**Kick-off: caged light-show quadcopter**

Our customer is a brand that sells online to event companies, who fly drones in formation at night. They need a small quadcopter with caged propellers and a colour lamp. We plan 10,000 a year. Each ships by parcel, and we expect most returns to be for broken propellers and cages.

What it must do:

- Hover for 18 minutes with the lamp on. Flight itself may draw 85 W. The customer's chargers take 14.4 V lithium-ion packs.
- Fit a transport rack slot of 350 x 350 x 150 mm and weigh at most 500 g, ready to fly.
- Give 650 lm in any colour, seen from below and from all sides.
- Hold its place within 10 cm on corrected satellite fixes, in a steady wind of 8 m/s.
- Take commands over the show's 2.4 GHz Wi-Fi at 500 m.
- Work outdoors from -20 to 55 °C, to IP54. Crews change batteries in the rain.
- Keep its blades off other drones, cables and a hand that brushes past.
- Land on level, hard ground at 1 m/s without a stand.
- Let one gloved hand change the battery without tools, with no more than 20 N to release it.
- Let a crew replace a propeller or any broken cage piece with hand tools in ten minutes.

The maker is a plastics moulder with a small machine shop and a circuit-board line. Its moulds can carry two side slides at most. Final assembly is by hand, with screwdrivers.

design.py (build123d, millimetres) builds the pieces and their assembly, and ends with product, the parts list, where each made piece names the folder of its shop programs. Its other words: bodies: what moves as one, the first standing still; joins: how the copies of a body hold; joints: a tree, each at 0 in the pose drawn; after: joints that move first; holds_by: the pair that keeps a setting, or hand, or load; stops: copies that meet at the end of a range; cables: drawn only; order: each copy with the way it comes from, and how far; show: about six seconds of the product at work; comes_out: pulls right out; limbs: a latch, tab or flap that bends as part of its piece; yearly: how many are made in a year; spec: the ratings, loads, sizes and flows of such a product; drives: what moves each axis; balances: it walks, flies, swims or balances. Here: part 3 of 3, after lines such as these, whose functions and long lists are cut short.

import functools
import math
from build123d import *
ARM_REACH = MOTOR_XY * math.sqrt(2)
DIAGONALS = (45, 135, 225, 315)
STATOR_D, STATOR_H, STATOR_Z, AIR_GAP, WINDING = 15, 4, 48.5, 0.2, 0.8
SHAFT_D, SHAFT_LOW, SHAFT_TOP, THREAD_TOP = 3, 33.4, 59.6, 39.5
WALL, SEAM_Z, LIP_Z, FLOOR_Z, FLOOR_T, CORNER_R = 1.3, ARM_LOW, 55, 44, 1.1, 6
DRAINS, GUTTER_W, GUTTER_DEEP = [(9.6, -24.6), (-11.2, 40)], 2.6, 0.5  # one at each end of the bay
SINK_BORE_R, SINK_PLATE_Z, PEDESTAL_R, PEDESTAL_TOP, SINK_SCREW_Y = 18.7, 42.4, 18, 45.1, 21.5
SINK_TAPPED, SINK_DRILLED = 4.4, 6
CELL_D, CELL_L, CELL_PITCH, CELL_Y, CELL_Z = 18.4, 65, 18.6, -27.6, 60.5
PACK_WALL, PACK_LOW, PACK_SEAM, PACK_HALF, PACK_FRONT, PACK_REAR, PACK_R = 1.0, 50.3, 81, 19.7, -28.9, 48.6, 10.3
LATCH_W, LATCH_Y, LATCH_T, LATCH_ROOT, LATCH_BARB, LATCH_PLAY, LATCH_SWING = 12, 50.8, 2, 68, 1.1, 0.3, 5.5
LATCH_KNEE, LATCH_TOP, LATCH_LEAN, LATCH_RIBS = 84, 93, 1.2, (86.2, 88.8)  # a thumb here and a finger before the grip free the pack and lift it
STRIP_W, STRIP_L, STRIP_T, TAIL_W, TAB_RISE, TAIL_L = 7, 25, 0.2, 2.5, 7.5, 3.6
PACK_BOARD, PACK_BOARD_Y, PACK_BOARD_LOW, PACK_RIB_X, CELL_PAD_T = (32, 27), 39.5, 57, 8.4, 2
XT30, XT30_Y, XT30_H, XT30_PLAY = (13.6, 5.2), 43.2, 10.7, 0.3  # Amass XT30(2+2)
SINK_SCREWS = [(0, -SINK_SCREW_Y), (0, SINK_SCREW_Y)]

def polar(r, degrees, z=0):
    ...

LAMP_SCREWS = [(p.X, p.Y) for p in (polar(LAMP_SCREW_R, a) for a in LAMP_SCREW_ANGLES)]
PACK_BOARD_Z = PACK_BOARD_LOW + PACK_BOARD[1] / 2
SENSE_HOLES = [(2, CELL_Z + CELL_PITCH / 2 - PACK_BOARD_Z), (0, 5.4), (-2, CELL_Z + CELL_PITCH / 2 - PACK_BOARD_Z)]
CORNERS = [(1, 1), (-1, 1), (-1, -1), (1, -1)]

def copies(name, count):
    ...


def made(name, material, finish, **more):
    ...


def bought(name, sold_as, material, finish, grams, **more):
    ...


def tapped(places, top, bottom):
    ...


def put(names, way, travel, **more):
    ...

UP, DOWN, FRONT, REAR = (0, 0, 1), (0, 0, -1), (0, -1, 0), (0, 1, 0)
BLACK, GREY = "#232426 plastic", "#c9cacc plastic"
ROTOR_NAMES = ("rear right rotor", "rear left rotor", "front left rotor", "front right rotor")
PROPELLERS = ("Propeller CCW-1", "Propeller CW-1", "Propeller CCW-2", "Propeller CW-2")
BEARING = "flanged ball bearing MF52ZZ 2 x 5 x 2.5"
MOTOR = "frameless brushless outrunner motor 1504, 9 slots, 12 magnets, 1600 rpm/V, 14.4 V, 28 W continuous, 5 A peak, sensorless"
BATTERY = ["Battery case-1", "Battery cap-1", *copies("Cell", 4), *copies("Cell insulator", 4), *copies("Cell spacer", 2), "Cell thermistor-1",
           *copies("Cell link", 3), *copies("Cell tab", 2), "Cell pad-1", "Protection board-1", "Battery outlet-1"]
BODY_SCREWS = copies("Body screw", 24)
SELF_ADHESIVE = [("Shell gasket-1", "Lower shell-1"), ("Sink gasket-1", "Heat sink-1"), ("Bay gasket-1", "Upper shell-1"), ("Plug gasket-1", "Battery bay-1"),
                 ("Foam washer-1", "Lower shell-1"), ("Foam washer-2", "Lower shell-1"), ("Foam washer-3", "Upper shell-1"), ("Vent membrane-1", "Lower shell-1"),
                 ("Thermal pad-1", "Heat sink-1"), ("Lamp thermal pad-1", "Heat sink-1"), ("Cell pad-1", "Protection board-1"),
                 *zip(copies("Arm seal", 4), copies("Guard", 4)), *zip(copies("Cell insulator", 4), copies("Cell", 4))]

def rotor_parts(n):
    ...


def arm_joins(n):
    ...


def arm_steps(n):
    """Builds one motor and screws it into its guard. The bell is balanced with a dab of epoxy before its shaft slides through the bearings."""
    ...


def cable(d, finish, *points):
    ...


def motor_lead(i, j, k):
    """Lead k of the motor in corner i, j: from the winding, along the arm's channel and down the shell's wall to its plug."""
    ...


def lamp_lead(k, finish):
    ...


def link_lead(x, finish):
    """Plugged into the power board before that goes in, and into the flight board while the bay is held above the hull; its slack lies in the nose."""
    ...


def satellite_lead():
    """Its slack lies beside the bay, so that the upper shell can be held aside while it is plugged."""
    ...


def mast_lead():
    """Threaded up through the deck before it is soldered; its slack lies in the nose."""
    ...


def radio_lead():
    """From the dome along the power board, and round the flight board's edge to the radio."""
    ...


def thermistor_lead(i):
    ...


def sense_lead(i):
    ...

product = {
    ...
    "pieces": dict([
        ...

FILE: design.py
        made("Motor bell", "aluminium 6061-T6", "aluminium"),
        made("Motor shaft", "stainless steel 420", "stainless steel", threads=[{"male": True, "d": SHAFT_D, "pitch": 0.5, "from": [0, 0, SHAFT_LOW], "to": [0, 0, THREAD_TOP]}]),
        made("Propeller CCW", "PC", "clear"), made("Propeller CW", "PC", "clear"),
        made("Heat sink", "aluminium A380", "aluminium", threads=tapped(LAMP_SCREWS, PEDESTAL_TOP, SINK_PLATE_Z) + tapped(SINK_SCREWS, FLOOR_Z, FLOOR_Z - SINK_TAPPED)),
        made("Thermal pad", "silicone", "grey rubber"), made("Lamp thermal pad", "silicone", "grey rubber"), made("Dome", "PC", "#ececee plastic"),
        made("Mast bracket", "ASA", "#343537 plastic"), made("Radome", "PC", "#343537 plastic"),
        made("Battery bay", "PC-ABS V0", BLACK), made("Battery case", "PC-ABS V0", GREY), made("Battery cap", "PC-ABS V0", GREY),
        made("Cell link", "copper", "copper"), made("Cell tab", "copper", "copper"), made("Cell pad", "foam", "black foam"), made("Cell spacer", "PC-ABS V0", BLACK),
        made("Power board", "FR4", "green"), made("Flight board", "FR4", "green"), made("Lamp board", "FR4", "white"),
        made("Antenna board", "FR4", "green"), made("Protection board", "FR4", "green"),
        bought("Motor stator", MOTOR, "copper", "copper", 4.2),
        bought("Motor magnet ring", MOTOR, "steel", "steel", 2.6),
        bought("Bearing outer ring", BEARING, "stainless steel", "steel", 0.17), bought("Bearing inner ring", BEARING, "stainless steel", "steel", 0.07),
        bought("Shim", "precision shim washer 2 x 3 x 0.2", "stainless steel", "steel", 0.006),
        ("Shaft clip", {"bought": "DIN6799 1.5"}), ("Propeller nut", {"bought": "ISO10511 M3"}),
        # the machine screws go in with threadlocker
        ("Motor screw", {"bought": "ISO7045 M2x5"}), ("Lamp screw", {"bought": "ISO7045 M2x4"}), ("Sink screw", {"bought": "ISO7045 M2x6"}),
        ("Body screw", {"bought": "TAPPING 2x8", "material": "stainless steel 304", "finish": "stainless steel"}),  # two of them stand under the compass
        bought("Arm seal", "self-adhesive closed-cell foam tape 0.8 x 3, 12 long", "foam", "black foam", 0.01),
        bought("Grommet", "silicone damping grommet M3 for flight controllers", "silicone", "blue rubber", 0.06),
        bought("Grommet sleeve", "flanged spacer bush 2.1 x 3 x 3, flange 5 x 0.6", "brass", "brass", 0.17),
        bought("Vent membrane", "vent membrane, ePTFE on a self-adhesive polyester backing, 6 mm, IP67", "PET", "white plastic", 0.01),
        bought("Cell", "lithium-ion battery cell 18650, 3.6 V 3.0 Ah, 20 A", "steel", "#2f8f6b plastic", 46),
        bought("Cell insulator", "self-adhesive fish-paper insulating ring, 18.2 x 8 x 0.3", "card", "#3f6b55 card", 0.07),
        bought("Cell thermistor", "NTC thermistor 10 kOhm, epoxy bead with two leads", "PA6", "black plastic", 0.03),
        bought("Battery inlet", "connector Amass XT30(2+2), male, upright, 15 A and two data pins", "PA6", "yellow plastic", 1.2),
        bought("Battery outlet", "connector Amass XT30(2+2), female, angled, 15 A and two data pins", "PA6", "yellow plastic", 1.5),
        bought("Helix antenna", "passive quadrifilar helix antenna for GNSS L1, right-hand circular, 50 ohm, tuned for its cover, 13 x 30, three pins", "PC", "copper", 3),
        bought("Radio antenna", "quarter-wave whip antenna 2.4 GHz, on 0.81 coaxial cable with an MHF3 plug", "brass", "white plastic", 0.18),
        bought("Radio module", "Wi-Fi module ESP32-C6-MINI-1U, with antenna socket", "FR4", "steel", 0.8),
        bought("Motor plug", "connector Molex Pico-Lock 2.0, 3 ways, 6.5 A, socket and keyed plug", "PA6", "black plastic", 0.3),
        bought("Lamp plug", "connector Molex Pico-Lock 1.5, 4 ways, 3 A, socket and keyed plug", "PA6", "black plastic", 0.25),
        bought("Link plug", "connector JST SH, 10 ways, side entry, socket and keyed plug", "PA6", "white plastic", 0.25),
        bought("Flight plug", "connector JST SH, 10 ways, top entry, socket and keyed plug", "PA6", "white plastic", 0.25),
        bought("Mast plug", "connector JST SH, 4 ways, top entry, socket and keyed plug", "PA6", "white plastic", 0.12),
        bought("Coax plug", "coaxial connector U.FL, socket and plug", "brass", "gold", 0.06)]),
    "bodies": {"airframe": ["Lower shell-1"], **{name: rotor_parts(n) for n, name in enumerate(ROTOR_NAMES, 1)}, "battery": BATTERY},

    "joins": [
        *[join for n in (1, 2, 3, 4) for join in arm_joins(n)],
        ["Dome-1", "Heat sink-1", "glue"],  # a bead of silicone, which also seals it and is cut to change the lamp board
        ["Radome-1", "Mast bracket-1", "glue"], ["Helix antenna-1", "Antenna board-1", "solder"], ["Radio antenna-1", "Lamp board-1", "solder"],
        *[[plug, "Power board-1", "solder"] for plug in ("Lamp plug-1", "Link plug-1", "Battery inlet-1")],
        *[[part, "Flight board-1", "solder"] for part in ("Flight plug-1", "Coax plug-1", "Mast plug-1", "Radio module-1")],
        *[[f"Cell link-{k}", f"Cell-{n}", "weld"] for k, n in ((1, 1), (1, 2), (2, 3), (2, 4), (3, 2), (3, 3))],
        ["Cell tab-1", "Cell-1", "weld"], ["Cell tab-2", "Cell-4", "weld"],
        *[[part, "Protection board-1", "solder"] for part in ("Cell tab-1", "Cell tab-2", "Battery outlet-1")],
        ["Cell-1", "Battery case-1", "glue"], ["Cell-4", "Battery case-1", "glue"], ["Cell thermistor-1", "Cell-4", "glue"],
        *[[cell, spacer, "glue"] for cell in copies("Cell", 4) for spacer in copies("Cell spacer", 2)],
        ["Battery cap-1", "Battery case-1", "glue"],
        *[[sheet, on, "glue"] for sheet, on in SELF_ADHESIVE]],
    "joints": [
        *[{"name": name, "type": "hinge", "on": "airframe", "moves": name, "at": list(polar(ARM_REACH, a, STATOR_Z)), "axis": [0, 0, 1]} for name, a in zip(ROTOR_NAMES, DIAGONALS)],
        {"name": "battery", "type": "slide", "on": "airframe", "moves": "battery", "at": [0, XT30_Y, PACK_LOW], "axis": [0, 0, 1], "range": [0, 40],
         "comes_out": True, "after": {"battery latch": LATCH_SWING}, "holds_by": "hand"}],  # at home the latch holds it, and a hand only once it is freed
    "limbs": [{"name": "battery latch", "of": "Battery case-1", "box": [[-LATCH_W, LATCH_Y - 0.8, LATCH_ROOT + 0.5], [LATCH_W, LATCH_Y + 6, LATCH_TOP + 1]],
               "at": [0, LATCH_Y + LATCH_T / 2, LATCH_ROOT], "axis": [1, 0, 0], "range": [0, LATCH_SWING]}],
    "stops": [{"joint": "battery", "at": 0, "between": ["Battery case-1", "Battery bay-1"]}],
    "drives": [{"joint": name, "by": [f"Motor stator-{n}", f"Motor magnet ring-{n}"], "rated": 0.018, "peak": 0.03, "speed": 16000 * 6, "brake": False} for n, name in enumerate(ROTOR_NAMES, 1)],
    "balances": True,
    # Supply rails
    #   VBAT 14.4 V (12 to 16.8), 6 A in hover, held to 16 A by the controller: four cells, protection board with a 25 A fuse, XT30 pair, power board
    #   +10V 1.1 A: step-down converter on the power board, for the lamp
    #   +3V3 0.5 A: step-down converter on the flight board, for controller, sensors, radio, receiver and mast
    # Loads
    #   each motor, 5 A peak: its own sensorless three-phase driver (8 A) on the power board, three 26 AWG leads, 6.5 A plug;
    #     each driver has its own branch of the I2C bus, and those of the two clockwise rotors are strapped to reverse
    #   lamp: four leads (10 V, ground, I2C); dimmer and temperature sensor are on the lamp board, and it is dimmed when it runs hot
    #   flight board: ten leads (fused VBAT, ground, four speed signals, kill, fault, I2C); kill shuts all four drivers off
    #   mast: 1.13 coaxial cable from the amplifier, and a four-core cable (3.3 V, ground, I2C) for amplifier and compass; each is drawn as one lead
    #   radio: 0.81 coaxial cable to the whip in the dome
    #   cells: three sense wires and a thermistor to the protection board, which reports their volts and heat over the XT30's data pins;
    #     the controller lands on these, and while it is armed only a short circuit opens the pack's switch
    "cables": [
        *[motor_lead(i, j, k) for i, j in CORNERS for k in (-1, 0, 1)],
        *[lamp_lead(k, f"{colour} rubber") for k, colour in enumerate(("red", "black", "yellow", "white"))],
        *[link_lead(k - 4.5, f"{colour} rubber") for k, colour in enumerate(("red", "black", *["white"] * 8))],
        satellite_lead(), mast_lead(), radio_lead(), sense_lead(-1), sense_lead(1), thermistor_lead(-1), thermistor_lead(1),
        cable(0.7, "yellow rubber", ("battery", (0, CELL_Y + CELL_L + STRIP_T, PACK_BOARD_Z + SENSE_HOLES[1][1]), REAR), ("battery", (0, PACK_BOARD_Y, PACK_BOARD_Z + SENSE_HOLES[1][1]), REAR))],
    "order": [
        {"put": ["Lower shell-1"]},
        put(["Foam washer-1", "Foam washer-2", "Vent membrane-1"], UP, 15),
        {"group": "emitters", "steps": [{"put": ["Lamp board-1"]}, put("Radio antenna-1", UP, 35)]},
        {"group": "lamp", "steps": [{"put": ["Heat sink-1"]}, put("Lamp thermal pad-1", DOWN, 12), put("@emitters", DOWN, 12), put(copies("Lamp screw", 3), DOWN, 35),
                                    put("Dome-1", DOWN, 32), put("Sink gasket-1", UP, 5)]},
        put("@lamp", DOWN, 20), put("Thermal pad-1", UP, 25),
        {"group": "power", "steps": [{"put": ["Power board-1"]}, put([*copies("Motor plug", 4), "Lamp plug-1", "Link plug-1", "Battery inlet-1"], UP, 5)]},
        put("@power", UP, 25), put(copies("Sink screw", 2), UP, 25), put("Shell gasket-1", UP, 10),
        *[step for n in (1, 2, 3, 4) for step in (*arm_steps(n), put(f"@arm {n}", UP, 35))],
        put(BODY_SCREWS[4:8], UP, 15),
        {"group": "flight", "steps": [{"put": ["Flight board-1"]}, put(["Flight plug-1", "Coax plug-1", "Mast plug-1", "Radio module-1"], FRONT, 5),
                                      put(copies("Grommet", 4), FRONT, 6), put(copies("Grommet sleeve", 4), FRONT, 6)]},
        {"group": "bay", "steps": [{"put": ["Battery bay-1"]}, put("@flight", FRONT, 10), put(BODY_SCREWS[10:14], FRONT, 15)]},
        put("@bay", UP, 30), put(BODY_SCREWS[8:10], UP, 35), put("Plug gasket-1", UP, 40),
        {"group": "antenna", "steps": [{"put": ["Antenna board-1"]}, put("Helix antenna-1", UP, 5)]},
        {"group": "top", "steps": [
            {"put": ["Upper shell-1"]}, put("Bay gasket-1", DOWN, 32), put("Foam washer-3", UP, 5), put("Mast bracket-1", UP, 30), put(BODY_SCREWS[22:], DOWN, 35),
            put("@antenna", UP, 10), put("Radome-1", UP, 45)]},
        put("@top", UP, 35), put(BODY_SCREWS[14:22], DOWN, 25),
        put("Belt frame-1", DOWN, 45), put(BODY_SCREWS[:4], DOWN, 45),
        put(list(PROPELLERS), DOWN, 15), put(copies("Propeller nut", 4), DOWN, 8),
        put(copies("Basket", 4), DOWN, 20),
        {"group": "protection", "steps": [{"put": ["Protection board-1"]}, put("Battery outlet-1", REAR, 5), put("Cell pad-1", FRONT, 5)]},
        {"group": "cells", "steps": [
            {"put": ["Cell-1"]}, put("Cell-4", UP, 20), put([*copies("Cell spacer", 2), "Cell thermistor-1"], UP, 15), put("Cell-2", UP, 20), put("Cell-3", UP, 20),
            put(["Cell insulator-1", "Cell insulator-3"], FRONT, 5), put(["Cell insulator-2", "Cell insulator-4"], REAR, 5),
            put(copies("Cell link", 2), FRONT, 5), put(["Cell link-3", *copies("Cell tab", 2)], REAR, 5), put("@protection", REAR, 8)]},
        {"group": "battery", "steps": [{"put": ["Battery case-1"]}, put("@cells", UP, 40), put("Battery cap-1", UP, 15)]},
        put("@battery", UP, 45)],
    "show": [
        {"move": {name: 720 * way for name, way in zip(ROTOR_NAMES, (1, -1, 1, -1))}, "seconds": 1.5},
        {"light": True, "seconds": 0.5},
        {"move": {name: 5760 * way for name, way in zip(ROTOR_NAMES, (1, -1, 1, -1))}, "seconds": 4, "steady": True}],
    "spec": {"size": [314, 314, 134], "grams": 450,
             "volts": 14.4, "watts": 85, "run_hours": 0.3, "ip": 54, "use": "outdoor", "celsius": [-20, 55], "rpm": 11000,
             "flows": [{"of": "water", "bar": 0, "in": [x, end, PACK_LOW - GUTTER_DEEP / 2], "out": [x, y, FLOOR_Z + 0.5]}
                       for (x, y), end in zip(DRAINS, (PACK_FRONT, PACK_REAR))]},  # rain leaves the battery's bay
}
